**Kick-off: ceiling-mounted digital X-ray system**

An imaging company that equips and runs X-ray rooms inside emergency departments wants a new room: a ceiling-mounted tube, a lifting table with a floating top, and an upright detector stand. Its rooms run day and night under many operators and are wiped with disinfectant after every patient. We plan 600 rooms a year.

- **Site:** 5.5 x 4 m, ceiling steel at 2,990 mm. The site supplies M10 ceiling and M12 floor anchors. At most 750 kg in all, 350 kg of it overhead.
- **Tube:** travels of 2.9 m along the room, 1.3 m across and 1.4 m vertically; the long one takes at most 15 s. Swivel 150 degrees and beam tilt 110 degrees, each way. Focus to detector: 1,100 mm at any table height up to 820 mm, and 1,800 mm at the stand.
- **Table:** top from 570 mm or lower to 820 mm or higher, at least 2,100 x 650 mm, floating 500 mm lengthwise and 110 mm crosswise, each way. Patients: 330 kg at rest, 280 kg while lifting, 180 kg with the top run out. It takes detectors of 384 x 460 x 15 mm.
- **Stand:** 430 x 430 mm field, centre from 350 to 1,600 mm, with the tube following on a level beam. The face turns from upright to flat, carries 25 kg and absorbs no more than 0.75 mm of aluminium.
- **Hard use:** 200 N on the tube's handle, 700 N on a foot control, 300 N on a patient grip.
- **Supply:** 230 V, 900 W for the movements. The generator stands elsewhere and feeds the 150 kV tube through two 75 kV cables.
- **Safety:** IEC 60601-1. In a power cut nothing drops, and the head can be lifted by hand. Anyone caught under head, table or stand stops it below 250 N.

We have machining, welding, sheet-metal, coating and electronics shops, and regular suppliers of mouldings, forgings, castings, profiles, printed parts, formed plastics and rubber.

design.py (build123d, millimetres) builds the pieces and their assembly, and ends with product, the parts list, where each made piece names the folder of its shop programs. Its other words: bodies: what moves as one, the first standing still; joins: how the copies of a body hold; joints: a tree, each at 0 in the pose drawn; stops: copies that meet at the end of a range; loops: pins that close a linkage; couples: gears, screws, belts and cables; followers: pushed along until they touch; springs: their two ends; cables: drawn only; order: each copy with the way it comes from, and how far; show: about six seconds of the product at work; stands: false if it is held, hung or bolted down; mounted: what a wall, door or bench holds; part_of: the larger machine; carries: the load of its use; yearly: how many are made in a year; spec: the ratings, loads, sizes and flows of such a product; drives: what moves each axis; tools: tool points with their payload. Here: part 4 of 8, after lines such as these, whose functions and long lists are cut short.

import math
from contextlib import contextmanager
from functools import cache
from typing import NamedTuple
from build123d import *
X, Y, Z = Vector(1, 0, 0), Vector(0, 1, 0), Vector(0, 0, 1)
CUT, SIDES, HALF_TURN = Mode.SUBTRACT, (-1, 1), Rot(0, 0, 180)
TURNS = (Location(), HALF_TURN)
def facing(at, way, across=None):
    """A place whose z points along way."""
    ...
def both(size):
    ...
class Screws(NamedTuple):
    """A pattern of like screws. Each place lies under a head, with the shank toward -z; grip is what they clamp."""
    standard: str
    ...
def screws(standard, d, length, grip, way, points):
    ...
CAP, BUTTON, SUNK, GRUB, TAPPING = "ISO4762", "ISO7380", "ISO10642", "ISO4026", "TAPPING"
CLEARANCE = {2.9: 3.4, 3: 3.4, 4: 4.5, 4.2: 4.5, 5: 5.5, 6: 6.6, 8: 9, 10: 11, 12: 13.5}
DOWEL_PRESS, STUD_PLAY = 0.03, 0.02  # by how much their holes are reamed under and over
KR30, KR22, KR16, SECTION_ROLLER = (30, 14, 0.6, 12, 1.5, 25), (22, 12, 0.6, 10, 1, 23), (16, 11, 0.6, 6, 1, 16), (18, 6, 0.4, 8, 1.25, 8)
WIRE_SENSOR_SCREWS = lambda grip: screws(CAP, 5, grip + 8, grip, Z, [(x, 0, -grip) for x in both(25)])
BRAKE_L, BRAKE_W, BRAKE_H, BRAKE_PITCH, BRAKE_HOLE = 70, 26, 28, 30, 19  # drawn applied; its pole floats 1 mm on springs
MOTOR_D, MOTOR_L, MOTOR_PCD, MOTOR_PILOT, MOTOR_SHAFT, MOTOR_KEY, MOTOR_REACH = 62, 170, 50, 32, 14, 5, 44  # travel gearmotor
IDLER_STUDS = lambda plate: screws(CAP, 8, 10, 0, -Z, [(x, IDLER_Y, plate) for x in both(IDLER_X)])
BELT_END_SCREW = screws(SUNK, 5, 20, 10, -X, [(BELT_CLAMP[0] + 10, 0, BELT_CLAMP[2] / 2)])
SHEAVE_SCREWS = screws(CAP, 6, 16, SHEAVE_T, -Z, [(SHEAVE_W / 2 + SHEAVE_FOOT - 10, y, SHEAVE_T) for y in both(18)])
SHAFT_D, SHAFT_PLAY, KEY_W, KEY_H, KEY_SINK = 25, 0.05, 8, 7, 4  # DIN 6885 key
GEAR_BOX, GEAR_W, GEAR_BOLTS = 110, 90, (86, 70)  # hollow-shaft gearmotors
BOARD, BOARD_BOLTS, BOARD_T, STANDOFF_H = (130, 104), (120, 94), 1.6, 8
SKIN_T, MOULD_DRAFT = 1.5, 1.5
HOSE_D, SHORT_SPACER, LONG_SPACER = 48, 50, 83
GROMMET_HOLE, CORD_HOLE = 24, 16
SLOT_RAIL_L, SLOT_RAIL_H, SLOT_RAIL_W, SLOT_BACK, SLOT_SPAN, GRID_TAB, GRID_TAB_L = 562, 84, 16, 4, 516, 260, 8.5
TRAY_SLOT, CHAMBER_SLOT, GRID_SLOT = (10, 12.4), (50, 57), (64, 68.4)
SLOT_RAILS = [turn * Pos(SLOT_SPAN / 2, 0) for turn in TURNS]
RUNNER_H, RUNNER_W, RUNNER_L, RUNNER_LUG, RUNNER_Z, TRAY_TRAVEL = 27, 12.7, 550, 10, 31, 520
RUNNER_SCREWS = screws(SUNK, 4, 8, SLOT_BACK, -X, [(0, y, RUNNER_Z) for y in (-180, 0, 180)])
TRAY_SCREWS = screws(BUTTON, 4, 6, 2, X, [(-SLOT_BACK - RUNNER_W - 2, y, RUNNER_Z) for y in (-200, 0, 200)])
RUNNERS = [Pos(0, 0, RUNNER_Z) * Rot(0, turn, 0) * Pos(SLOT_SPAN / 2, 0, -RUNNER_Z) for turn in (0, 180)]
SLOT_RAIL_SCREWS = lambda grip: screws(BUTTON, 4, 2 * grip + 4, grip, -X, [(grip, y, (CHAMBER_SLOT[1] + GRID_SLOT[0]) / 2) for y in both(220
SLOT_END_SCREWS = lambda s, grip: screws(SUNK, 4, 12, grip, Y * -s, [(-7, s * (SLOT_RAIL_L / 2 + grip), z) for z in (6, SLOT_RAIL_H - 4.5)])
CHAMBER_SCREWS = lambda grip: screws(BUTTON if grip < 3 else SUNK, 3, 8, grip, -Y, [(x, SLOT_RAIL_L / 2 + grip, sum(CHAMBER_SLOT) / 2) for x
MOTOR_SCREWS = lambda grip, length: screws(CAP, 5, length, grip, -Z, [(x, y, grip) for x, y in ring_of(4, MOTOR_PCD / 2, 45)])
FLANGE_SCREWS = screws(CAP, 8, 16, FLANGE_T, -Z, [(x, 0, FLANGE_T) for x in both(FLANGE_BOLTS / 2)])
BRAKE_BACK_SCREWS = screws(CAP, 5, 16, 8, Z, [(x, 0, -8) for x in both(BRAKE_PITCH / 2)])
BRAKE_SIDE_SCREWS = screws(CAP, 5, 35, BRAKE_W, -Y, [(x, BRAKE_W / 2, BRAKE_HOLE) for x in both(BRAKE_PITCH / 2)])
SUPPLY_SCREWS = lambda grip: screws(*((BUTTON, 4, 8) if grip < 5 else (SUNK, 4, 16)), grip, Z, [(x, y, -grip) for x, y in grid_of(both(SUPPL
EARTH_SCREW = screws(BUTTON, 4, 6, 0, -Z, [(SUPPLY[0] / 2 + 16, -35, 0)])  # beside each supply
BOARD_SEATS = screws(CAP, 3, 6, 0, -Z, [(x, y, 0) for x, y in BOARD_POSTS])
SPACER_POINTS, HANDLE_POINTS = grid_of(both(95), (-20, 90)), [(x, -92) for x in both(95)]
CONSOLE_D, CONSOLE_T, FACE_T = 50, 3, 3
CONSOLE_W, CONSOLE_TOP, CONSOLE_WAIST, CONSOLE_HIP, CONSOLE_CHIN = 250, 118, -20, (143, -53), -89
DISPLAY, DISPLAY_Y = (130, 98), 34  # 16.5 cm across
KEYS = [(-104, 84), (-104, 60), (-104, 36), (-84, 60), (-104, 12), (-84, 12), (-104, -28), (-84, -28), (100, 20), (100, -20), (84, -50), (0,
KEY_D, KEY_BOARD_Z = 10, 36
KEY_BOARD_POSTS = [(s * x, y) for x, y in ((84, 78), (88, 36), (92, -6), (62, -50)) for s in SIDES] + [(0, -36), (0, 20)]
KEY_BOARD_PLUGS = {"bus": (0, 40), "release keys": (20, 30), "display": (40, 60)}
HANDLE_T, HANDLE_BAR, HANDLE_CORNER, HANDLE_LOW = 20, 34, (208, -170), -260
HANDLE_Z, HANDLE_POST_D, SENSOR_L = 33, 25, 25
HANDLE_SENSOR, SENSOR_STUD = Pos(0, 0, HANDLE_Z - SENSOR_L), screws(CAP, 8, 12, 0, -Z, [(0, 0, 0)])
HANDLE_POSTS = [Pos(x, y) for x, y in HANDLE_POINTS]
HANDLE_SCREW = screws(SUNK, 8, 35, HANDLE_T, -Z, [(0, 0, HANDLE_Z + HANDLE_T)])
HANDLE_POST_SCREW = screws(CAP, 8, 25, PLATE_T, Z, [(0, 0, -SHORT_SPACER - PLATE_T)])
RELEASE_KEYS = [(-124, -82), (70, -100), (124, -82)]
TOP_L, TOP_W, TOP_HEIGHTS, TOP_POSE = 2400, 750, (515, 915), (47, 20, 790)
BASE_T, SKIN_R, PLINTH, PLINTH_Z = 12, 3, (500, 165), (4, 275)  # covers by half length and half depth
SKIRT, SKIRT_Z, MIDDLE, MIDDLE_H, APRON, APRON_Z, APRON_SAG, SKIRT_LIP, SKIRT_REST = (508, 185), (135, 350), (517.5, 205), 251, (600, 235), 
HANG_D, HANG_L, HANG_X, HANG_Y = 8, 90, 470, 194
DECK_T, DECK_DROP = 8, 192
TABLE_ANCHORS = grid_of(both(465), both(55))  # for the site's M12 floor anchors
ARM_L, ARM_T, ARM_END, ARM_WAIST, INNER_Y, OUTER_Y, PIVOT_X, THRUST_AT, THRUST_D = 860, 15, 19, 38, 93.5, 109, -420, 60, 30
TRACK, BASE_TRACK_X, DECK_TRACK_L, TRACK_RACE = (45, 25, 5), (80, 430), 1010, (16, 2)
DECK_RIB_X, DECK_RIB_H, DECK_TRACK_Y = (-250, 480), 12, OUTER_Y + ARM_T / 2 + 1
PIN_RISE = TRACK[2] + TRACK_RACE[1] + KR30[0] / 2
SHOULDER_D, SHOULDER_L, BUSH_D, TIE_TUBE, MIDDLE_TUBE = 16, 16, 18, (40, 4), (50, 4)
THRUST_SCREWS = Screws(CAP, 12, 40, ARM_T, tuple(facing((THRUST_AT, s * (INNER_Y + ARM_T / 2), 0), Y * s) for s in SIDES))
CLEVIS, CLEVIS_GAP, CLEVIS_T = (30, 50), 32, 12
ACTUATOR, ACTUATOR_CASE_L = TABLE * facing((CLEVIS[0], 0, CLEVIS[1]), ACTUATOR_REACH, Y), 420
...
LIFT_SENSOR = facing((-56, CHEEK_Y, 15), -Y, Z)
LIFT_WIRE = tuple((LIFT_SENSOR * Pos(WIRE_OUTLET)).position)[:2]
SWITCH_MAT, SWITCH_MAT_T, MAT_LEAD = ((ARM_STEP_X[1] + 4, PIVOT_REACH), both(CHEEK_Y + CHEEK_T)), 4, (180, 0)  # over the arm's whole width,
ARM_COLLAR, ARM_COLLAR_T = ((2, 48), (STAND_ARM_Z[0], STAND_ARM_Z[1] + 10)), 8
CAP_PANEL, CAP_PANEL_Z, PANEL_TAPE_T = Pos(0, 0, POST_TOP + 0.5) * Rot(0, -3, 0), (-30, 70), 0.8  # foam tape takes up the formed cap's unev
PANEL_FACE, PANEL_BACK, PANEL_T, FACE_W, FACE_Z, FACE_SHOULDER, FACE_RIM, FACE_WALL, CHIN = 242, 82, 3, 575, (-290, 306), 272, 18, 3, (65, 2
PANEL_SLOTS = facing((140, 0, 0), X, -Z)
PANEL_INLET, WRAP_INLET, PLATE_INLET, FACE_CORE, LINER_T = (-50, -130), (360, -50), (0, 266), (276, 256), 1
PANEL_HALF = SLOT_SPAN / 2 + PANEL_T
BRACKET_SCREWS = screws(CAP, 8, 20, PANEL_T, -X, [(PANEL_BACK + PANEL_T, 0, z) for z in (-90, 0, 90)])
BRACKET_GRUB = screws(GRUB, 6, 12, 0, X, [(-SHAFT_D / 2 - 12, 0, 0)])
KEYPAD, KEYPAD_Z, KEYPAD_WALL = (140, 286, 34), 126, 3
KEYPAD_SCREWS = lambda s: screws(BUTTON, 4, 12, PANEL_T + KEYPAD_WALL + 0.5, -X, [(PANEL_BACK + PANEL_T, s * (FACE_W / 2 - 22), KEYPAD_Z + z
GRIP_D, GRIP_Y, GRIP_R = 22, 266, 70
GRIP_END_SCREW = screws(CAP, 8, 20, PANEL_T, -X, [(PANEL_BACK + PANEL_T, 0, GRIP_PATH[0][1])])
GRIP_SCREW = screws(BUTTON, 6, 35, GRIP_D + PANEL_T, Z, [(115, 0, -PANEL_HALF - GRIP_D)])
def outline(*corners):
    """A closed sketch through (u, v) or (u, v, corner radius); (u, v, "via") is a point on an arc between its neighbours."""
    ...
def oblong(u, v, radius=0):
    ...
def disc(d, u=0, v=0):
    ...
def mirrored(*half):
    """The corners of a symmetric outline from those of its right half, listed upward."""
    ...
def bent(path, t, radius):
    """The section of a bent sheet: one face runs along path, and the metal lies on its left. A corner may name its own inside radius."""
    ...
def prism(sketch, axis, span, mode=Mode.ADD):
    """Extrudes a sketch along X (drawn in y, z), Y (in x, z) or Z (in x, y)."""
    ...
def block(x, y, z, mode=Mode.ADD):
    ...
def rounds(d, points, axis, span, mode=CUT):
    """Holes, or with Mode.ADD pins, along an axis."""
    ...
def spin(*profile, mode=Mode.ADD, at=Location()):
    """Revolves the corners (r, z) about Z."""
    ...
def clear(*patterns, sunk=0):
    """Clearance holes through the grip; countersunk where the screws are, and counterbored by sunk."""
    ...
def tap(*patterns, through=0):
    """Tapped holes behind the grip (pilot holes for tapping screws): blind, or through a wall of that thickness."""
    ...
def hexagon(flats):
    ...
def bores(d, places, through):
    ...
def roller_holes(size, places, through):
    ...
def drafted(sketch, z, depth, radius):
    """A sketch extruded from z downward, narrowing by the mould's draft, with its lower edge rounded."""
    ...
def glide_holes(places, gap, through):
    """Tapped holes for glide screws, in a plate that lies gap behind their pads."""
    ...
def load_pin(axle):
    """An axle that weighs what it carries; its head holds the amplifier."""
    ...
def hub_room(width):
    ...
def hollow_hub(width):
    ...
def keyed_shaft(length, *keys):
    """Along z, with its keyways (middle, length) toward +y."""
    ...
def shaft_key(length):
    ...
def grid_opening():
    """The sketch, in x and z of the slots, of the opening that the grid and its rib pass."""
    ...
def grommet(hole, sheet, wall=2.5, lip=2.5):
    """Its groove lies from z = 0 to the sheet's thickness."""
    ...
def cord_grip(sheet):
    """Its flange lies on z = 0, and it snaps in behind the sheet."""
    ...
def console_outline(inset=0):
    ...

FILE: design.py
@cache
def console_body(inset):
    return drafted(console_outline(inset), CONSOLE_D, CONSOLE_D - inset, CONSOLE_T + 1.5 - inset)


@cache
def make_console_shell():
    with BuildPart() as part:
        add(console_body(0))
        add(console_body(CONSOLE_T), mode=CUT)
        for x, y in KEY_BOARD_POSTS:
            spin((0, 2), (7.2, 2), (7.2, CONSOLE_T), (5.5, CONSOLE_T, 1.5), (3.2, KEY_BOARD_Z), (1.15, KEY_BOARD_Z), (1.15, KEY_BOARD_Z - 9), (0, KEY_BOARD_Z - 9), at=Pos(x, y))
            spin((0, 0), (3.8, 0), (2, KEY_BOARD_Z - 11, 1), (0, KEY_BOARD_Z - 11), mode=CUT, at=Pos(x, y))
        rounds(CLEARANCE[5], SPACER_POINTS, Z, (0, CONSOLE_T))
        rounds(24, [KEY_BOARD_PLUGS["bus"]], Z, (0, CONSOLE_T))
    return part.part


@cache
def make_console_face():
    with BuildPart() as part:
        prism(console_outline(), Z, (0, FACE_T))
        prism(oblong(both(DISPLAY[0] / 2), (DISPLAY_Y - DISPLAY[1] / 2, DISPLAY_Y + DISPLAY[1] / 2), 2), Z, (0, FACE_T), CUT)
        rounds(KEY_D + 0.6, KEYS, Z, (0, FACE_T))
    return part.part


@cache
def make_key_board():
    with BuildPart() as part:
        prism(outline(*mirrored((60, -66, 5), (116, -46, 5), (116, 104, 5))), Z, (0, BOARD_T))
        rounds(3.2, KEY_BOARD_POSTS, Z, (0, BOARD_T))
    return part.part


@cache
def make_key_switch():
    with BuildPart() as part:
        block(both(3), both(3), (0, 8))
        spin((0, 8), (KEY_D / 2, 8), (KEY_D / 2, CONSOLE_D + FACE_T + 1 - KEY_BOARD_Z - BOARD_T, 1), (0, CONSOLE_D + FACE_T + 1 - KEY_BOARD_Z - BOARD_T))
    return part.part


@cache
def make_display():
    with BuildPart() as part:
        block(both(DISPLAY[0] / 2 + 6), both(DISPLAY[1] / 2 + 6), (-6, 0))
        prism(oblong(both(DISPLAY[0] / 2 - 0.3), both(DISPLAY[1] / 2 - 0.3), 2), Z, (0, FACE_T - 0.5))
    return part.part


@cache
def make_handle():
    (x0, y0), (x1, y1), bar = CONSOLE_HIP, HANDLE_CORNER, HANDLE_BAR
    skin = outline((-x1, y1), (0, HANDLE_LOW, "via"), (x1, y1), (x0 + 1, y0 - 1.5), (0, CONSOLE_CHIN - 1.5, "via"), (-x0 - 1, y0 - 1.5))
    window = outline((40 - x1, y1 + 2), (0, HANDLE_LOW + bar + 2, "via"), (x1 - 40, y1 + 2), (x0 - 13, y0 - 45), (0, CONSOLE_CHIN - bar, "via"), (13 - x0, y0 - 45))
    with BuildPart() as part:
        prism(skin.fillet_2d(9, skin.vertices()) - window.fillet_2d(8, window.vertices()), Z, (0, HANDLE_T))
        fillet(part.edges().group_by(Axis.Z)[-1], 5)
        clear(HANDLE_SCREW.moved(*HANDLE_POSTS).moved(Pos(0, 0, -HANDLE_Z)))
        rounds(12, RELEASE_KEYS, Z, (0, HANDLE_T))
    return part.part


@cache
def make_handle_post():
    with BuildPart() as part:
        rounds(HANDLE_POST_D, [(0, 0)], Z, (-SHORT_SPACER, HANDLE_Z - SENSOR_L), Mode.ADD)
        tap(SENSOR_STUD.moved(HANDLE_SENSOR), HANDLE_POST_SCREW)
    return part.part


@cache
def make_handle_sensor():
    with BuildPart() as part:
        rounds(HANDLE_POST_D, [(0, 0)], Z, (0, SENSOR_L), Mode.ADD)
        rounds(SENSOR_STUD.d, [(0, 0)], Z, (-SENSOR_STUD.length, 0), Mode.ADD)
        tap(HANDLE_SCREW.seen_from(HANDLE_SENSOR))
    return part.part


@cache
def make_release_key():
    with BuildPart() as part:
        spin((0, -18), (6, -18), (6, 0), (7.5, 0), (7.5, 2, 1), (0, 2))
    return part.part


# ---- Table ----
@cache
def make_base_plate():
    with BuildPart() as part:
        x, y, tongue = PLINTH[0] - 3, PLINTH[1] - SKIN_T, 2 * PEDAL_PITCH
        prism(outline(*mirrored((tongue, TONGUE_Y, 8), (tongue, -y, 3), (x, -y, 4), (x, y, 4))), Z, (0, BASE_T))
        prism(oblong((110, 420), both(70), 20), Z, (0, BASE_T), CUT)
        rounds(CLEARANCE[12], TABLE_ANCHORS, Z, (0, BASE_T))
        clear(SUPPLY_SCREWS(BASE_T).moved(TABLE_SUPPLY))
        rounds(PEDAL_SPRING[0] + 0.5, [(x, PEDAL_SPRING_Y) for x in PEDAL_X], Z, (SPRING_SEAT, BASE_T))
        tap(PEDAL_SWITCH_SCREWS.moved(*(Pos(x, 0) for x in PEDAL_X)), EARTH_SCREW.moved(TABLE_SUPPLY), through=BASE_T)
    return part.part


def channel(size, length):
    """Along x, standing on a flange, with its back at y = 0 and open toward +y."""
    h, w, t = size
    block(both(length / 2), (0, w), (0, h))
    block(both(length / 2), (t, w), (t, h - t), CUT)


@cache
def make_base_track():
    with BuildPart() as part:
        channel(TRACK, BASE_TRACK_X[1] - BASE_TRACK_X[0])
    return part.part


@cache
def make_deck_track():
    with BuildPart() as part:
        channel(TRACK, DECK_TRACK_L)
        rounds(26, [(PIVOT_X, TRACK[0] / 2)], Y, (0, TRACK[2]))  # the pivot's screw goes in through here
    return part.part


@cache
def make_track_race():
    """Drawn about the middle of a track's opening, on its lower flange."""
    with BuildPart() as part:
        (h, w, t), (width, thick) = TRACK, TRACK_RACE
        block(both((BASE_TRACK_X[1] - BASE_TRACK_X[0]) / 2), (w - width, w), (t - h / 2, t + thick - h / 2))
    return part.part


@cache
def make_deck_rib():
    with BuildPart() as part:
        block(DECK_RIB_X, both(TRACK[1] / 2), (-DECK_RIB_H, 0))
    return part.part


def lug(rise, radius, t, bore):
    """Stands on z = -rise, round a hole along y."""
    with BuildPart() as part:
        prism(outline((-radius, -rise), (radius, -rise), (radius, radius, radius), (-radius, radius, radius)), Y, both(t / 2))
        rounds(bore, [(0, 0)], Y, both(t))
    return part.part


@cache
def make_pivot_lug():
    return lug(PIN_RISE, 24, ARM_T, 12)


@cache
def make_clevis_lug():
    return lug(CLEVIS[1] - BASE_T, 22, CLEVIS_T, 12.2)


@cache
def make_pedal_lug():
    with BuildPart() as part:
        add(lug(PEDAL_HINGE[1] - BASE_T, 11, 8, PEDAL_ROD + 0.3))
        tap(PEDAL_ROD_SCREW, through=9)
    return part.part


@cache
def make_pedal_stop():
    with BuildPart() as part:
        block(both(2 * PEDAL_PITCH - 12), (PEDAL_STOP_Y, PEDAL_STOP_Y + PEDAL_STOP[0]), (BASE_T, BASE_T + PEDAL_STOP[1]))
    return part.part


@cache
def make_corner_post():
    with BuildPart() as part:
        block(both(CORNER_POST[0] / 2), (0, CORNER_POST[1]), (BASE_T, BASE_T + CORNER_POST_H))
        tap(PLINTH_SCREWS.moved(Pos(CORNER_X, PLINTH[1] - SKIN_T)), through=CORNER_POST[1])
    return part.part


def scissor_arm(*holes):
    with BuildPart() as part:
        e = ARM_END
        prism(outline((0, -e), (ARM_L / 2, -ARM_WAIST, 400), (ARM_L, -e), (ARM_L + e, 0, "via"), (ARM_L, e), (ARM_L / 2, ARM_WAIST, 400), (0, e), (-e, 0, "via")), Y, both(ARM_T / 2))
        for x, d in ((0, BUSH_D), (ARM_L, KR30[3] + STUD_PLAY), *holes):
            rounds(d, [(x, 0)], Y, both(ARM_T))
    return part.part


@cache
def make_outer_scissor_arm():
    return scissor_arm((ARM_L / 2, BUSH_D))


@cache
def make_inner_scissor_arm():
    return scissor_arm((ARM_L / 2, 12), (THRUST_AT, CLEARANCE[12]))


def tie_tube(arm_y, d, wall):
    with BuildPart() as part:
        prism(disc(d) - disc(d - 2 * wall), Y, both(arm_y - ARM_T / 2))
        rounds(4, [(0, 0)], Z, (0, d))  # vents the weld
    return part.part


@cache
def make_outer_tie():
    return tie_tube(OUTER_Y, *TIE_TUBE)


@cache
def make_middle_tie():
    return tie_tube(OUTER_Y, *MIDDLE_TUBE)


@cache
def make_inner_tie():
    return tie_tube(INNER_Y, *TIE_TUBE)


@cache
def make_thrust_bar():
    with BuildPart() as part:
        rounds(THRUST_D, [(0, 0)], Y, both(INNER_Y - ARM_T / 2), Mode.ADD)
        tap(THRUST_SCREWS.moved(Pos(-THRUST_AT, 0)))
    return part.part


@cache
def make_scissor_bush():
    with BuildPart() as part:
        prism(disc(BUSH_D) - disc(SHOULDER_D + 0.06), Y, both(ARM_T / 2))
    return part.part


@cache
def make_shoulder_screw():
    """Its shoulder ends at z = 0."""
    with BuildPart() as part:
        r = SHOULDER_D / 2
        spin((0, -14), (5.4, -14), (6, -13.4), (6, 0), (r, 0), (r, SHOULDER_L), (12, SHOULDER_L), (12, SHOULDER_L + 11, 1), (0, SHOULDER_L + 11))
        prism(hexagon(8), Z, (SHOULDER_L + 5, SHOULDER_L + 11), CUT)
    return part.part


@cache
def make_clevis_load_pin():
    return load_pin(CLEVIS_BOLT)


@cache
def make_lift_actuator():
    """Along z from its eye, whose pin lies along x."""
    with BuildPart() as part:
        prism(oblong(both(18), (-18, 40), 17), X, both(CLEVIS_GAP / 2 - 0.25))
        prism(oblong((-34, 80), both(33), 28), Z, (34, 95))
        rounds(52, [(0, 0)], Z, (90, ACTUATOR_CASE_L), Mode.ADD)
        rounds(54, [(53, 0)], Z, (90, 240), Mode.ADD)
        rounds(32.2, [(0, 0)], Z, (60, ACTUATOR_CASE_L))
        rounds(12.1, [(0, 0)], X, both(CLEVIS_GAP))
    return part.part


@cache
def make_lift_actuator_rod():
    """Along -z from its eye."""
    with BuildPart() as part:
        rounds(32, [(0, 0)], Z, (-380, -18), Mode.ADD)
        rounds(48, [(0, 0)], X, both(18), Mode.ADD)
        rounds(THRUST_D + 0.1, [(0, 0)], X, both(20))
    return part.part


def half_cover(size, z):
    """The front half of a cover: a long wall and two short ones that end at y = 0."""
    x, y = size
    prism(bent([(-x, -0.25), (-x, -y), (x, -y), (x, -0.25)], SKIN_T, SKIN_R), Z, z)


def cover_lip(size, z, width, up, reach=None):
    """Folds a lip off the top (up = 1) or the bottom of the long wall, inward if its width is positive."""
    x, y, t, r = reach or size[0] - 12, -size[1], SKIN_T, SKIN_T
    block(both(x + 2), (y, y + t), (z, z - up * (t + r + 2)), CUT)
    face = y if width > 0 else y + t
    path = [(face, z - up * 8), (face, z), (face + width, z)]
    prism(bent(path[::-1] if up * width > 0 else path, t, r), X, both(x))


@cache
def make_front_plinth():
    with BuildPart() as part:
        half_cover(PLINTH, PLINTH_Z)
        block(both(2 * PEDAL_PITCH + 3), (-PLINTH[1], 0), (0, PEDAL_NOTCH), CUT)
        clear(PLINTH_SCREWS, GUIDE_SCREWS.moved(*SKIRT_GUIDES))
        tap(PEDAL_PANEL_SCREWS, through=SKIN_T)
    return part.part


@cache
def make_rear_plinth():
    with BuildPart() as part:
        half_cover(PLINTH, PLINTH_Z)
        clear(PLINTH_SCREWS, GUIDE_SCREWS.moved(*SKIRT_GUIDES), SKIRT_STOP._replace(grip=SKIN_T).moved(HALF_TURN))
        tap(BOARD_SEATS.moved(HALF_TURN * TABLE_BOARD), through=SKIN_T)
        rounds(CORD_HOLE, [(-x, CORD_Z) for x in CORD_X], Y, (-PLINTH[1], 0))
    return part.part


@cache
def make_cord_grip():
    return cord_grip(SKIN_T)


@cache
def make_deck_grommet():
    return grommet(LOOM_HOLE, DECK_T, 1.5, 1)


@cache
def make_thread_insert():
    with BuildPart() as part:
        prism(disc(INSERT_D) - disc(4), Z, (-INSERT_L, 0))
    return part.part


@cache
def make_skirt_guide():
    with BuildPart() as part:
        block((0, GUIDE_T), both(GUIDE_W / 2), (PLINTH_Z[0] + 2, PLINTH_Z[1]))
        bores(INSERT_D, INSERTS(GUIDE_SCREWS), GUIDE_T)
    return part.part


@cache
def make_skirt_shoe():
    with BuildPart() as part:
        block((SKIRT[0] - SKIN_T - GUIDE_T, SKIRT[0] - SKIN_T), both(GUIDE_Y - GUIDE_W / 2 - 0.3), SKIRT_Z)
        bores(INSERT_D, INSERTS(SHOE_SCREWS), GUIDE_T)
    return part.part


@cache
def make_lower_cover():
    with BuildPart() as part:
        half_cover(SKIRT, SKIRT_Z)
        cover_lip(SKIRT, SKIRT_Z[1], -SKIRT_LIP, 1, HANG_X - 20)
        clear(SHOE_SCREWS.moved(*TURNS))
    return part.part


@cache
def make_middle_cover():
    with BuildPart() as part:
        top, r = SKIN_T - HANG_L, HANG_D / 2 + 0.5
        half_cover(MIDDLE, (-MIDDLE_H, top))
        cover_lip(MIDDLE, top, 22, 1)
        cover_lip(MIDDLE, -MIDDLE_H, SKIRT_LIP, -1)
        for x in both(HANG_X):
            prism(oblong((x - r, x + r), (-HANG_Y - r, 0), r), Z, (-HANG_L, top), CUT)
        clear(STRAP_SCREWS.moved(*TURNS))
    return part.part


@cache
def make_cover_strap():
    """It joins the middle cover's halves, and its tab lands on the lower cover's shoe."""
    with BuildPart() as part:
        inside, top = MIDDLE[0] - SKIN_T, STRAP_T - 1 - HANG_L
        prism(bent([(inside, top - 54), (inside, top), (SKIRT[0] - SKIN_T - GUIDE_T - 1, top)], STRAP_T, STRAP_T), Y, both(24))
        tap(STRAP_SCREWS, through=STRAP_T)
    return part.part


@cache
def make_hanger_screw():
    """Its shoulder ends at z = 0."""
    with BuildPart() as part:
        r, thread, top = HANG_D / 2, HANG_SCREWS.d / 2, HANG_L + 5.5
        spin((0, -HANG_SCREWS.length), (thread - 0.5, -HANG_SCREWS.length), (thread, 0.5 - HANG_SCREWS.length), (thread, 0), (r, 0), (r, HANG_L), (6.5, HANG_L), (6.5, top, 0.5), (0, top))
        prism(hexagon(4), Z, (top - 3.3, top), CUT)
    return part.part


def apron(button):
    half_cover(APRON, APRON_Z)
    x = APRON[0] - SKIN_T - SKIN_R - 8
    prism(outline((-x, APRON_Z[0]), (0, APRON_Z[0] - APRON_SAG, "via"), (x, APRON_Z[0])), Y, (-APRON[1], SKIN_T - APRON[1]))
    clear(APRON_SCREWS)
    bores(STOP_BUTTON_D, [button], SKIN_T)


@cache
def make_front_apron():
    with BuildPart() as part:
        apron(STOP_BUTTONS[0])
    return part.part


@cache
def make_rear_apron():
    with BuildPart() as part:
        apron(STOP_BUTTONS[1])
    return part.part


def stop_button(sheet):
    with BuildPart() as part:
        r = STOP_BUTTON_D / 2
        spin((0, -20), (r - 0.7, -20), (r + 0.45, -sheet - 1.5), (r + 0.45, -sheet), (r - 0.05, -sheet), (r - 0.05, 0), (14, 0), (14, 10), (20, 12), (20, 22, 5), (0, 22))
    return part.part


@cache
def make_stop_button():
    return stop_button(SKIN_T)


@cache
def make_pedal():
    """Drawn about its rod."""
    with BuildPart() as part:
        x, t, top = PEDAL_PITCH / 2 - 0.3, PEDAL_T, PEDAL_RISE + PEDAL_T
        prism(bent([(x, -9), (x, top), (-x, top), (-x, -9)], t, t), Y, both(11))
        prism(outline(*mirrored((x - 2, -PEDAL_L, 5), (x - 2, -15), (x - 2 * t - 2, -15), (x - 2 * t - 2, -11))), Z, (PEDAL_RISE, top))
        rounds(PEDAL_ROD + 0.3, [(0, 0)], X, both(PEDAL_PITCH))
        rounds(6 - DOWEL_PRESS, [(0, PEDAL_PIN_Y)], Z, (PEDAL_RISE, top))
    return part.part


@cache
def make_spring_pin():
    with BuildPart() as part:
        spin((0, 0), (2.5, 0), (3, 0.6), (3, 9.4), (2.5, 10), (0, 10))
    return part.part


@cache
def make_pedal_rod():
    with BuildPart() as part:
        rounds(PEDAL_ROD, [(0, 0)], X, both(2 * PEDAL_PITCH + 9), Mode.ADD)
    return part.part


@cache
def make_pedal_spring():
    with BuildPart() as part:
        prism(disc(PEDAL_SPRING[0]) - disc(PEDAL_SPRING[0] - 2 * PEDAL_SPRING[1]), Z, (0, PEDAL_SPRING_L))
    return part.part


@cache
def make_pedal_switch():
    with BuildPart() as part:
        block((20, 60), PEDAL_SWITCH_Y, (BASE_T, BASE_T + PEDAL_SWITCH_H))
        clear(PEDAL_SWITCH_SCREWS, sunk=10)
    return part.part


@cache
def make_pedal_panel():
    with BuildPart() as part:
        x, low = PEDAL_PANEL[0], PEDAL_NOTCH + 0.5
        prism(outline((-x, BASE_T), (-2 * PEDAL_PITCH - 2, BASE_T), (-2 * PEDAL_PITCH - 2, low), (2 * PEDAL_PITCH + 2, low), (2 * PEDAL_PITCH + 2, BASE_T), (x, BASE_T), (x, PEDAL_PANEL[1], 2), (-x, PEDAL_PANEL[1], 2)),
              Y, (-PLINTH[1] - SKIN_T, -PLINTH[1]))
        clear(PEDAL_PANEL_SCREWS)
    return part.part


@cache
def make_lift_deck():
    """It is shut over the scissor and the supply; its two small openings lie outside the middle cover."""
    with BuildPart() as part:
        prism(oblong(both(APRON[0] - SKIN_T), both(APRON[1] - SKIN_T), 6), Z, (0, DECK_T))
        for s in SIDES:
            prism(oblong((s * (SLIDE_X - 28), s * (SLIDE_X + 28)), (-10, 50), 12), Z, (0, DECK_T), CUT)
        rounds(LOOM_HOLE, [(x, LOOM_Y) for x in LOOM_X], Z, (0, DECK_T))
        clear(BRAKE_BACK_SCREWS.moved(*CROSS_BRAKES))
        tap(BUCKY_STRIP_SCREWS, HANG_SCREWS, through=DECK_T)
        tap(APRON_SCREWS.moved(*TURNS))
    return part.part


@cache
def make_roller_post():
    with BuildPart() as part:
        edge, low, high = -13, SLIDE_Z[0] - CROSS_TIE[2] - POST_RELIEF_R, SLIDE_Z[0] + POST_RELIEF_R
        prism(outline((edge, DECK_T), (50, DECK_T), (-edge, POST_H, 3), (edge, POST_H, 3)), X, both(POST_T / 2))
        prism(oblong((edge - POST_RELIEF, edge + POST_RELIEF), (low, high), POST_RELIEF_R), X, both(POST_T), CUT)
        rounds(KR30[3] + STUD_PLAY, [(0, SLIDE_ROLLER_Z)], X, both(POST_T))
        tap(Screws(CAP, KR16[3], KR16[5], 0, (POST_GUIDE,)))
    return part.part

@cache
def make_detector_track():
    with BuildPart() as part:
        channel(BUCKY_TRACK, BUCKY_TRACK_L)
        tap(Screws(CAP, 6, 8, 0, tuple(BUCKY_BUFFERS)), through=BUCKY_TRACK[2])
    return part.part


@cache
def make_cross_slide():
    """Along y; its roller channel opens toward -x."""
    with BuildPart() as part:
        w, (low, high), floor = SLIDE_W / 2, SLIDE_Z, SLIDE_FLOOR
        gap = (SLIDE_ROLLER_Z - KR30[0] / 2 - 0.4, SLIDE_ROLLER_Z + KR30[0] / 2 + RACE[1])
        skin = outline((-w, low, 2), (w, low, 2), (w, high, 2), (-w, high, 2), (-w, gap[1], 0.5), (floor, gap[1], 0.5), (floor, gap[0], 0.5), (-w, gap[0], 0.5))
        room = outline((-23, low + 8, 2), (25, low + 8, 2), (25, low + 15, 2), (w - 4, low + 15, 2), (w - 4, high - 15, 2), (25, high - 15, 2), (25, high - 4, 2), (-25, high - 4, 2), (-25, high - 15, 2),
                       (4 - w, high - 15, 2), (4 - w, gap[1] + 6, 2), (-23, gap[1] + 6, 2))
        prism(skin - room, Y, both(SLIDE_L / 2))
        tap(SLIDE_END_SCREWS.moved(*SLIDE_ENDS))
        tap(CROSS_TIE_SCREWS, through=9)
    return part.part


@cache
def make_slide_race():
    with BuildPart() as part:
        low = SLIDE_ROLLER_Z + KR30[0] / 2
        block((SLIDE_FLOOR - 2 - RACE[0], SLIDE_FLOOR - 2), both(SLIDE_L / 2 - 1), (low, low + RACE[1]))
    return part.part


def slide_end(hand):
    """The table's end lies toward x = hand. The rollers stand toward its middle, in an ear behind the edge rail; the top's edging passes over the shoulder beside it"""
    with BuildPart() as part:
        w, (low, high), top = SLIDE_W / 2, SLIDE_Z, DECK_DROP + PANEL_Z[0] - 3
        corners = (w, low), (w, high + 4), (0, high + 4), (0, top), (-SLIDE_EAR, top), (-SLIDE_EAR, high + 4), (-w, high + 4), (-w, low)
        prism(outline(*((hand * x, z, 2) for x, z in corners)), Y, (-SLIDE_END_T, 0))
        clear(SLIDE_END_SCREWS)
        roller_holes(KR22, TOP_ROLLERS(hand), SLIDE_END_T)
        glide_holes([TOP_GLIDE(hand)], -TOP_GLIDE(hand).position.Y - SLIDE_END_T, SLIDE_END_T)
        tap(BRAKE_SIDE_SCREWS.moved(TOP_BRAKE), through=SLIDE_END_T)
    return part.part


@cache
def make_slide_end():
    return slide_end(1)


@cache
def make_opposite_slide_end():
    return slide_end(-1)


@cache
def make_slide_bumper():
    with BuildPart() as part:
        block(both(SLIDE_BUMPER[0] / 2), both(SLIDE_BUMPER[1] / 2), (0, SLIDE_BUMPER[2]))
    return part.part


@cache
def make_slide_pad():
    with BuildPart() as part:
        prism(oblong(both(13), both(SLIDE_END_T / 2), 2), Z, (-4, 0))
    return part.part


@cache
def make_cross_tie():
    with BuildPart() as part:
        block(both(CROSS_TIE[0]), both(CROSS_TIE[1]), (SLIDE_Z[0] - CROSS_TIE[2], SLIDE_Z[0]))
        clear(CROSS_TIE_SCREWS.moved(*SLIDES))
    return part.part


@cache
def make_cross_brake_strip():
    with BuildPart() as part:
        block(both(BRAKE_L / 2), (CROSS_TIE[1] + 5, SLIDE_L / 2), (SLIDE_Z[0] - STRIP_T, SLIDE_Z[0]))
    return part.part


@cache
def make_top_brake_strip():
    with BuildPart() as part:
        block(both(TOP_L / 2 - 10), (EDGE_IN, EDGE_IN + 25), (-EDGE_H - STRIP_T, -EDGE_H))
    return part.part


@cache
def make_edge_rail():
    """The rear one. The rollers run in its inner channel, and accessories clamp in its outer groove."""
    with BuildPart() as part:
        out, floor, low, high = TOP_W / 2, EDGE_FLOOR, TOP_ROLLER_Z - KR22[0] / 2 - 0.4 - RACE[1], TOP_ROLLER_Z + KR22[0] / 2 + RACE[1]
        skin = outline((EDGE_IN, -EDGE_H, 0.5), (out - 3, -EDGE_H, 2), (out - 3, -36, 1), (out - 8, -36, 1), (out - 8, -14, 1), (out, -14, 1), (out, 0, 3), (PANEL_W / 2, 0, 0.5), (PANEL_W / 2, PANEL_Z[0]),
                       (EDGE_IN, PANEL_Z[0], 0.5), (EDGE_IN, high, 0.5), (floor, high), (floor, low), (EDGE_IN, low, 0.5))
        prism(skin - oblong((floor + 5, out - 12), (-33, -19), 2), X, both(TOP_L / 2 - EDGE_CAP_T))
        for s in SIDES:
            tap(edge_cap_screws(s).moved(Pos(s * (TOP_L / 2 - EDGE_CAP_T), 0)))
        tap(TOP_STOP_SCREWS.moved(*TOP_STOPS))
    return part.part


@cache
def make_edge_race():
    with BuildPart() as part:
        low = TOP_ROLLER_Z + KR22[0] / 2
        block(both(TOP_STOP_X - 1), (EDGE_FLOOR - 2 - RACE[0], EDGE_FLOOR - 2), (low, low + RACE[1]))
    return part.part


def edge_cap_screws(s):
    return screws(SUNK, 4, 12, EDGE_CAP_T, X * -s, [(s * EDGE_CAP_T, at.position.Y, at.position.Z) for at in EDGE_CAP_SCREWS.places])


def edge_cap(s):
    with BuildPart() as part:
        prism(oblong((EDGE_IN, TOP_W / 2), (-EDGE_H, 0), 2), X, (0, s * EDGE_CAP_T))
        clear(edge_cap_screws(s))
    return part.part


@cache
def make_right_rail_cap():
    return edge_cap(1)


@cache
def make_left_rail_cap():
    return edge_cap(-1)


@cache
def make_top_stop():
    """It lies on the channel's floor, y = 0."""
    with BuildPart() as part:
        block(both(TOP_STOP[0] / 2), (-TOP_STOP[1], 0), both(TOP_STOP[2] / 2))
        clear(TOP_STOP_SCREWS)
    return part.part


@cache
def make_top_buffer():
    with BuildPart() as part:
        block(both(TOP_BUFFER[0] / 2), (-TOP_BUFFER[1], 0), both(TOP_BUFFER[2] / 2))
    return part.part


@cache
def make_top_skin():
    with BuildPart() as part:
        block(both(TOP_L / 2 - EDGE_CAP_T), both(PANEL_W / 2), (0, PANEL_SKIN))
    return part.part


@cache
def make_top_core():
    with BuildPart() as part:
        block(both(TOP_L / 2 - EDGE_CAP_T), both(PANEL_W / 2), (PANEL_Z[0] + PANEL_SKIN, PANEL_Z[1] - PANEL_SKIN))
    return part.part


@cache
def make_top_edging():
    with BuildPart() as part:
        block((0, EDGE_CAP_T), both(EDGE_IN - 1), (PANEL_Z[1] - 25, PANEL_Z[1]))
    return part.part


@cache
def make_detector_housing():
    with BuildPart() as part:
        x, t, top = SLOT_SPAN / 2 + BUCKY_T, BUCKY_T, BUCKY_T + SLOT_RAIL_H
        front, rear = (BUCKY_SLOTS.position.Y + s * SLOT_RAIL_L / 2 for s in SIDES)
        prism(bent([(-x, top), (-x, 0), (x, 0), (x, top)], t, t), Y, (front, rear - t - 2))
        prism(bent([(rear - 20, 0), (rear + t, 0), (rear + t, top)], t, t), X, both(x - 2 * t - 2))
        clear(SLOT_RAIL_SCREWS(t).moved(*(BUCKY_SLOTS * at for at in SLOT_RAILS)), HANGER_SCREWS.moved(*TURNS), RELEASE_BAR_SCREWS, BRAKE_BACK_SCREWS.moved(BUCKY_BRAKE), CHAMBER_SCREWS(t).moved(BUCKY_SLOTS))
        rounds(GROMMET_HOLE, [(0, BUCKY_INLET.position.Z)], Y, (rear, rear + t))
    return part.part


@cache
def make_detector_lid():
    with BuildPart() as part:
        prism(oblong(both(SLOT_SPAN / 2 + BUCKY_T), both(SLOT_RAIL_L / 2), 3), Z, (SLOT_RAIL_H, SLOT_RAIL_H + 2))
    return part.part


@cache
def make_detector_hanger():
    with BuildPart() as part:
        h, w, web, t = HANGER
        prism(outline((HANGER_Y, -h, 1), (HANGER_Y + web, -h, 1), (HANGER_Y + web, -t, 2), (HANGER_Y + w, -t, 1), (HANGER_Y + w, 0, 1), (HANGER_Y, 0, 1)), X, both(BUCKY_ROLLER_X + 18))
        roller_holes(KR22, HANGER_ROLLERS, web)
        glide_holes(HANGER_GLIDES, HANGER_Y - HANGER_GLIDES[0].position.Y, web)
        tap(HANGER_SCREWS, through=t)
        clear(BRAKE_BACK_SCREWS.moved(BUCKY_BRAKE))
    return part.part


@cache
def make_detector_brake_strip():
    with BuildPart() as part:
        (length, width, t), y = BUCKY_STRIP, BUCKY_BRAKE.position.Y
        block(both(length / 2), (y - width / 2, y + width / 2), (DECK_T, DECK_T + t))
        clear(BUCKY_STRIP_SCREWS)
    return part.part


@cache
def make_release_bar():
    with BuildPart() as part:
        prism(bent([(-262, 0), (-335, 0), (-335, -16)], 3, 3), X, both(215))
        tap(RELEASE_BAR_SCREWS, Screws(CAP, 12, 18, 0, (BUCKY_KEY,)), through=3)
    return part.part


@cache
def make_detector_bezel():
    with BuildPart() as part:
        x, span, wide = SLOT_SPAN / 2 + BUCKY_T, (-SLOT_RAIL_L / 2 - BEZEL_T, -SLOT_RAIL_L / 2), SLOT_SPAN / 2 - SLOT_BACK
        tray, (low, high) = wide - RUNNER_W + 1, (RUNNER_Z + z for z in both(RUNNER_H / 2 + 0.5))
        prism(oblong(both(x), (-BUCKY_T, SLOT_RAIL_H + 2), 3), Y, span)
        prism(outline(*mirrored((tray, TRAY_SLOT[0] - 1), (tray, low), (wide, low), (wide, high), (238, high), (238, 52))), Y, span, CUT)
        prism(grid_opening(), Y, span, CUT)
        clear(*(SLOT_END_SCREWS(s, BEZEL_T).moved(at) for s, at in zip(SIDES, SLOT_RAILS)))
    return part.part


@cache
def make_grid_pull():
    """Its groove takes the grid's tab, and its lip leaves 22 mm for the fingers."""
    with BuildPart() as part:
        root, (low, high) = -SLOT_RAIL_L / 2 - BEZEL_T - 0.5, (GRID_SLOT[0], GRID_SLOT[1] - 0.4)
        tab, lip = -SLOT_RAIL_L / 2 - GRID_TAB_L, root - 22
        prism(outline((root, low - 2, 0.5), (root, low - 0.05), (tab, low - 0.05), (tab, high + 0.05), (root, high + 0.05), (root, high + 2, 0.5), (lip - 3, high + 2, 3), (lip - 3, low - 9, 1), (lip, low - 9, 1),
                      (lip, high - 1, 1), (tab - 2, high - 1, 1), (tab - 2, low - 2, 1)), X, both(GRID_TAB / 2))
    return part.part


@cache
def make_tray_runner():
    """Drawn on the right slot rail."""
    with BuildPart() as part:
        front, back, (low, high) = -SLOT_RAIL_L / 2, -SLOT_BACK, (RUNNER_Z + z for z in both(RUNNER_H / 2))
        rear = front + RUNNER_L - 4
        block((back - RUNNER_W + 2, back), (front, front + RUNNER_L), (low, high))
        block((back - RUNNER_W, back - 4), (front, rear), (low + 4.45, high - 4.45), CUT)
        block((back - RUNNER_W, back - 4), (rear - RUNNER_LUG - TRAY_TRAVEL, rear), (low + 2.45, high - 2.45), CUT)
        tap(RUNNER_SCREWS, through=4)
    return part.part


@cache
def make_runner_bar():
    with BuildPart() as part:
        x, (low, high) = (-SLOT_BACK - RUNNER_W, -SLOT_BACK - 4.05), (RUNNER_Z + z for z in both(RUNNER_H / 2))
        rear = RUNNER_L - SLOT_RAIL_L / 2 - 4
        block(x, (-SLOT_RAIL_L / 2, rear), (low + 4.5, high - 4.5))
        block(x, (rear - RUNNER_LUG, rear), (low + 2.5, high - 2.5))
        tap(TRAY_SCREWS, through=x[1] - x[0])
    return part.part


@cache
def make_detector_tray():
    with BuildPart() as part:
        z, front = TRAY_SLOT[0], -SLOT_RAIL_L / 2 - BEZEL_T - 12
        x, top = SLOT_SPAN / 2 - SLOT_BACK - RUNNER_W, RUNNER_Z + 9
        prism(bent([(-x, top), (-x, z), (x, z), (x, top)], 2, 2), Y, both(SLOT_RAIL_L / 2 - 2))
        prism(bent([(front, z + 30), (front, z), (0, z)], 2, 2), X, both(234))
        prism(outline((-150, z + 30), (0, z + 17, "via"), (150, z + 30)), Y, (front, front + 2), CUT)
        prism(oblong(both(150), both(150), 30), Z, (z, z + 2), CUT)
        clear(TRAY_SCREWS.moved(*RUNNERS))
    return part.part


@cache
def make_detector_nest():
    """It takes the detector either way round."""
    with BuildPart() as part:
        z, long, short = (0, NEST_T), DETECTOR[0] / 2 + 0.5, DETECTOR[1] / 2 + 0.5
        prism(oblong(both(236), both(255), 5), Z, z)
        block(both(long), both(short), z, CUT)
        block(both(short), both(long), z, CUT)
    return part.part


@cache
def make_wireless_detector():
    with BuildPart() as part:
        prism(oblong(both(DETECTOR[0] / 2), both(DETECTOR[1] / 2), 12), Z, (0, DETECTOR[2]))
    return part.part


# ---- Upright stand ----
def column_plan(inset):
    w, rear = STAND_W / 2 - inset, REAR_W / 2 - inset
    half = [(-inset, w, POST_R[0] - inset), (inset - POST_D, w, POST_R[1] - inset), (inset - POST_D, rear), (inset - STAND_D, rear, REAR_R - inset)]
    return outline(*half, *((c[0], -c[1], *c[2:]) for c in reversed(half)))


@cache
def make_stand_foot():
    with BuildPart() as part:
        prism(column_plan(0), Z, (0, FOOT_T))
        clear(POST_SCREWS(-1), STRIP_SCREWS(-1), ROD_SCREWS(-1), BELT_END_SCREW.moved(STAND_CLAMPS[0]))
        rounds(CLEARANCE[12], STAND_ANCHORS, Z, (0, FOOT_T))
    return part.part


@cache
def make_stand_head():
    with BuildPart() as part:
        span = (POST_TOP, POST_TOP + FOOT_T)
        prism(column_plan(CAP_WALL + 1), Z, span)
        prism(oblong((-190, -70), both(12), 10), Z, span, CUT)
        rounds(4, [LIFT_WIRE], Z, span)
        clear(POST_SCREWS(1), ROD_SCREWS(1), STRIP_SCREWS(1), BELT_END_SCREW.moved(STAND_CLAMPS[1]))
        tap(SHEAVE_SCREWS.moved(STAND_SHEAVE, STAND_SHEAVE * HALF_TURN), through=FOOT_T)
        tap(STAND_CAP_SCREWS)
    return part.part


@cache
def make_stand_post():
    """The far one, about its middle. Its inner face has the rollers' channel and a recess for pinion or brake."""
    with BuildPart() as part:
        w, y, floor = STAND_W / 2, SLOT_Y[1], POST_BUFFERS[0].position.Y
        a, b = STAND_ROLLER_X + KR30[0] / 2 + 0.3, STAND_ROLLER_X - KR30[0] / 2 - 0.3
        skin = outline((0, y, 1), (0, w, POST_R[0]), (-POST_D, w, POST_R[1]), (-POST_D, y, 1), (RECESS_X[0], y, 1), (RECESS_X[0], RECESS_Y), (RECESS_X[1], RECESS_Y, 1), (RECESS_X[1], y, 1), (b, y, 0.5), (b, floor), (a, floor), (a, y, 0.5))
        room = outline((-4, floor + 5, 2), (-4, w - 4, POST_R[0] - 4), (4 - POST_D, w - 4, POST_R[1] - 4), (4 - POST_D, RECESS_Y + 4), (RECESS_X[1] + 4, RECESS_Y + 4, 2), (RECESS_X[1] + 4, floor + 5, 2))
        prism(skin - room, Z, both(POST_L / 2))
        for x, y in POST_BOSSES:
            prism(oblong((x - 10, x + 8), (y - 9, y + 11), 3), Z, both(POST_L / 2))
        tap(*(POST_SCREWS(s).seen_from(POSTS[0]) for s in SIDES))
        tap(Screws(CAP, 6, 7, 0, tuple(POST_BUFFERS)))
        tap(REAR_SCREWS, through=5)
    return part.part


@cache
def make_front_strip():
    with BuildPart() as part:
        w = SLOT_Y[0]
        boss = STRIP_BOSSES[1][1]
        half = [(0, w, 2), (-6, w, 1), (-6, w - 4, 1), (-3, w - 4, 1), (-3, boss + 6, 2), (-16, boss + 6, 3), (-16, boss - 6, 3), (-3, boss - 6, 2)]
        prism(outline(*half, *((x, -y, r) for x, y, r in reversed(half))), Z, (FOOT_T, POST_TOP))
        tap(*map(STRIP_SCREWS, SIDES))
    return part.part


@cache
def make_rear_cover():
    """The upper one; the lower one is the same, turned over."""
    with BuildPart() as part:
        w, x, t = REAR_W / 2, -POST_D, SKIN_T
        outer = [(x - t, w + 23), (x - t, w, t), (-STAND_D, w, REAR_R)]
        inner = [(t - STAND_D, w - t, REAR_R - t), (x, w - t, 2 * t), (x, w + 23)]
        flip = lambda corners: [(c[0], -c[1], *c[2:]) for c in reversed(corners)]
        prism(outline(*outer, *flip(outer), *flip(inner), *inner), Z, (0.25, POST_L / 2))
        clear(REAR_SCREWS.moved(Location(), Rot(180, 0, 0)))
    return part.part


def pillow(sketch, z, radius, draft=3):
    """A drafted block from z[0] up, with its top edge rounded."""
    with BuildPart() as part:
        extrude(Pos(0, 0, z[0]) * sketch, z[1] - z[0], taper=draft)
        fillet(part.faces().sort_by(Axis.Z)[-1].edges(), radius)
    return part.part


@cache
def stand_cap_body(inset):
    w, rear = STAND_W / 2 - inset, REAR_W / 2 - inset
    front = outline((-inset, -w, POST_R[0] - inset), (-inset, w, POST_R[0] - inset), (inset - POST_D, w, POST_R[1] - inset), (inset - POST_D, -w, POST_R[1] - inset))
    with BuildPart() as part:
        add(pillow(front, (POST_TOP + 0.5, STAND_H - inset), CAP_R - inset))
        add(pillow(oblong((inset - STAND_D, -50), both(rear), REAR_R - inset), (POST_TOP + 0.5, STAND_H - CAP_STEP - inset), CAP_R - inset))
    return part.part


@cache
def make_stand_cap():
    with BuildPart() as part:
        add(stand_cap_body(0))
        add(stand_cap_body(CAP_WALL), mode=CUT)
        clear(STAND_CAP_SCREWS)
    return part.part


@cache
def make_cap_panel():
    with BuildPart() as part:
        prism(oblong(both(SLOT_Y[0]), CAP_PANEL_Z, 2), X, (0, 2))
    return part.part


@cache
def make_panel_tape():
    with BuildPart() as part:
        block((0, PANEL_TAPE_T), both(SLOT_Y[0] - 5), (8, 58))
    return part.part


@cache
def make_weight_rod():
    with BuildPart() as part:
        rounds(ROD_D, [(0, 0)], Z, (FOOT_T, POST_TOP), Mode.ADD)
        tap(*(END_SCREWS(SUNK, 6, 25, [(0, 0)], s) for s in SIDES))
    return part.part


def weight_slab(t):
    prism(oblong(both(WEIGHT[1] / 2), (0, WEIGHT[2]), 4), X, both(t / 2))
    clear(WEIGHT_BOLTS)


@cache
def make_weight_plate():
    with BuildPart() as part:
        weight_slab(WEIGHT[0])
    return part.part


@cache
def make_weight_core():
    with BuildPart() as part:
        weight_slab(WEIGHT_CORE)
        tap(*map(GLIDE_SCREWS, SIDES), screws(CAP, 8, 13, 0, -Z, [(0, 0, WEIGHT[2])]))
    return part.part


@cache
def make_weight_glide():
    with BuildPart() as part:
        prism(oblong(both(22), both(146), 10), Z, (-GLIDE_T, 0))
        rounds(ROD_D + 0.5, [(0, y) for _, y in ROD_POINTS], Z, (-GLIDE_T, 0))
        prism(oblong(both(13), both(24), 10), Z, (-GLIDE_T, 0), CUT)
        clear(GLIDE_SCREWS(-1))
    return part.part


@cache
def make_eye_bolt():
    with BuildPart() as part:
        spin((0, -13), (4, -13), (4, 0), (10, 0), (9, 6), (0, 6))
        with Locations(facing((0, 0, 18), X)):
            Torus(14, 4)
    return part.part


@cache
def make_stand_brake_strip():
    with BuildPart() as part:
        block(both(15), (0, 3), STAND_STRIP_Z)
    return part.part


@cache
def make_brake_packer():
    with BuildPart() as part:
        prism(oblong(both(BRAKE_L / 2), both(BRAKE_W / 2), 3), Z, (-PACKER_T, 0))
        clear(STAND_BRAKE_SCREWS)
    return part.part


def cheek(s):
    """What the carriage's two cheeks share; each is drawn at its place on the carriage."""
    span, (low, high) = (s * CHEEK_Y, s * (CHEEK_Y + CHEEK_T)), STAND_ARM_Z
    prism(outline((-122, CHEEK_Z[0], 8), (-3, CHEEK_Z[0], 8), (-3, low, 2), (*on_nose(NOSE_R, low), 6), *ARM_TOP, (-3, high, 2), (-3, CHEEK_Z[1], 8), (-122, CHEEK_Z[1], 8)), Y, span)
    rounds(44, [(PIVOT_REACH, 0)], Y, span)
    roller_holes(KR30, [facing((STAND_ROLLER_X, span[1], z), Y * s) for z in STAND_ROLLER_Z], CHEEK_T)
    tap(FLANGE_SCREWS.moved(TILT_BEARINGS[s > 0]), through=CHEEK_T)
    glide_holes(STAND_GLIDES(s), abs(STAND_GLIDES(s)[0].position.Y - span[1]), CHEEK_T)


@cache
def make_near_cheek():
    with BuildPart() as part:
        cheek(-1)
        rounds(MOTOR_D + 4, [(STAND_MOTOR.position.X, STAND_MOTOR.position.Z)], Y, both(SLOT_Y[1]))
        rounds(14, [(BRAKE_X, BRAKE_LEAD_Z)], Y, both(SLOT_Y[1]))
        clear(STAND_BRAKE_SCREWS.moved(*STAND_BRAKES))
    return part.part


@cache
def make_far_cheek():
    with BuildPart() as part:
        cheek(1)
        rounds(MOTOR_PILOT + 0.5, [(STAND_MOTOR.position.X, STAND_MOTOR.position.Z)], Y, both(SLOT_Y[1]))
        prism(oblong((-55, 40), (-50, -30), 10), Y, both(SLOT_Y[1]), CUT)  # the leads pass the column's slot in here
        clear(MOTOR_SCREWS(CHEEK_T, 16).moved(STAND_MOTOR), TILT_MOTOR_SCREWS.moved(TILT_MOTOR), WIRE_SENSOR_SCREWS(CHEEK_T).moved(LIFT_SENSOR))
        tap(IDLER_STUDS(CHEEK_T).moved(STAND_MOTOR), through=CHEEK_T)
    return part.part


@cache
def make_carriage_tie():
    with BuildPart() as part:
        block(both(CARRIAGE_TIE / 2), both(CHEEK_Y), both(CARRIAGE_TIE / 2))
        rounds(4, [(0, y) for y in both(60)], Z, both(CARRIAGE_TIE))
        rounds(8, [(0, 0)], Z, both(CARRIAGE_TIE))
    return part.part


@cache
def make_upper_arm_wrap():
    with BuildPart() as part:
        (*nose, _), (*foot, r), (*brow, _) = ARM_TOP
        prism(bent([on_nose(NOSE_R, WRAP_SEAM_Z + 0.25), (*nose, NOSE_R - SKIN_T), (*foot, r), brow, (2, STAND_ARM_Z[1])], SKIN_T, r - SKIN_T), Y, both(CHEEK_Y - 0.3))
        clear(WRAP_SCREWS(1))
        rounds(10, [MAT_LEAD], Z, (0, NOSE_R))
    return part.part


@cache
def make_switch_mat():
    with BuildPart() as part:
        span = (NOSE_R, NOSE_R + SWITCH_MAT_T)
        prism(oblong(*SWITCH_MAT, 8), Z, span)
        rounds(10, [tuple(at.position)[:2] for at in WRAP_SCREWS(1).places[2:]], Z, span)
    return part.part


@cache
def make_arm_collar():
    with BuildPart() as part:
        prism(oblong(*ARM_COLLAR, 3), Y, both(ARM_COLLAR_T / 2))
    return part.part


@cache
def make_lower_arm_wrap():
    with BuildPart() as part:
        prism(bent([(2, STAND_ARM_Z[0]), on_nose(NOSE_R, STAND_ARM_Z[0]), on_nose(NOSE_R, WRAP_SEAM_Z - 0.25)], SKIN_T, 4.5), Y, both(CHEEK_Y - 0.3))
        rounds(HOSE_D + 4, [ARM_GLAND[:2]], Z, (STAND_ARM_Z[0], 0))
        rounds(GROMMET_HOLE, [WRAP_INLET], Z, (STAND_ARM_Z[0], 0))
        rounds(HAND_KEY[1] + 4, [(PIVOT_REACH + HAND_KEY[0], CHEEK_Y - GEAR_W / 2)], Z, (STAND_ARM_Z[0], 0))
        clear(WRAP_SCREWS(-1))
    return part.part

@cache
def make_tilt_gearmotor():
    """Its mounting face lies at z = 0. The motor lies behind the wheel and below its axis, and a hexagon key winds the first stage from below."""
    with BuildPart() as part:
        r, back, low, (key_x, key) = TILT_CASE_R, TILT_CASE_BACK, TILT_CASE_LOW, HAND_KEY
        prism(Pos(-PIVOT_REACH, 0) * outline((PIVOT_REACH + back, low, 6), (*on_nose(r, low), 6), (*on_nose(r, r), r), (PIVOT_REACH + back, r, 6)), Z, (0, GEAR_W))
        rounds(TILT_MOTOR_D, [(TILT_WORM_Z, GEAR_W / 2)], X, (back - TILT_MOTOR_L, back + 6), Mode.ADD)
        prism(Pos(key_x, GEAR_W / 2) * hexagon(key), Y, (low, low + key), CUT)
        hub_room(GEAR_W)
        tap(TILT_MOTOR_SCREWS)
    return part.part


@cache
def make_tilt_gearmotor_hub():
    return hollow_hub(GEAR_W)


@cache
def make_tilt_shaft():
    return keyed_shaft(2 * BRACKET_Y + BRACKET_KEY_L + 6, *TILT_KEYS)


@cache
def make_tilt_key():
    return shaft_key(TILT_KEYS[0][1])


@cache
def make_bracket_key():
    return shaft_key(TILT_KEYS[1][1])


@cache
def make_tilt_bracket():
    with BuildPart() as part:
        half = [(PANEL_BACK, 102), (PANEL_BACK - 28, 102, 8), (PANEL_BACK - 28, 40, 20), (-30, 25, 20)]
        prism(outline(*half, *((c[0], -c[1], *c[2:]) for c in reversed(half))), Y, both(BRACKET_T / 2))
        rounds(SHAFT_D, [(0, 0)], Y, both(BRACKET_T))
        block(both(KEY_W / 2), both(BRACKET_T), (0, -SHAFT_D / 2 - KEY_H + KEY_SINK - 0.3), CUT)
        tap(BRACKET_SCREWS)
        tap(BRACKET_GRUB._replace(grip=-6), through=20)
    return part.part


@cache
def make_detector_box():
    with BuildPart() as part:
        front = PANEL_FACE - FACE_WALL - 6
        prism(bent([(front, PANEL_HALF), (PANEL_BACK, PANEL_HALF), (PANEL_BACK, -PANEL_HALF), (front, -PANEL_HALF)], PANEL_T, PANEL_T), Y, both(SLOT_RAIL_L / 2))
        grips = [Pos(0, y) for y in both(GRIP_Y)]
        clear(SLOT_RAIL_SCREWS(PANEL_T).moved(*(PANEL_SLOTS * at for at in SLOT_RAILS)), BRACKET_SCREWS.moved(*(Pos(0, y) for y in both(BRACKET_Y))), GRIP_END_SCREW.moved(*grips), *map(KEYPAD_SCREWS, SIDES))
        clear(GRIP_SCREW.moved(*grips))
        rounds(12, [(s * (FACE_W / 2 - 22), KEYPAD_Z) for s in SIDES], X, (PANEL_BACK, PANEL_BACK + PANEL_T))
        rounds(GROMMET_HOLE, [PANEL_INLET], X, (PANEL_BACK, PANEL_BACK + PANEL_T))
    return part.part
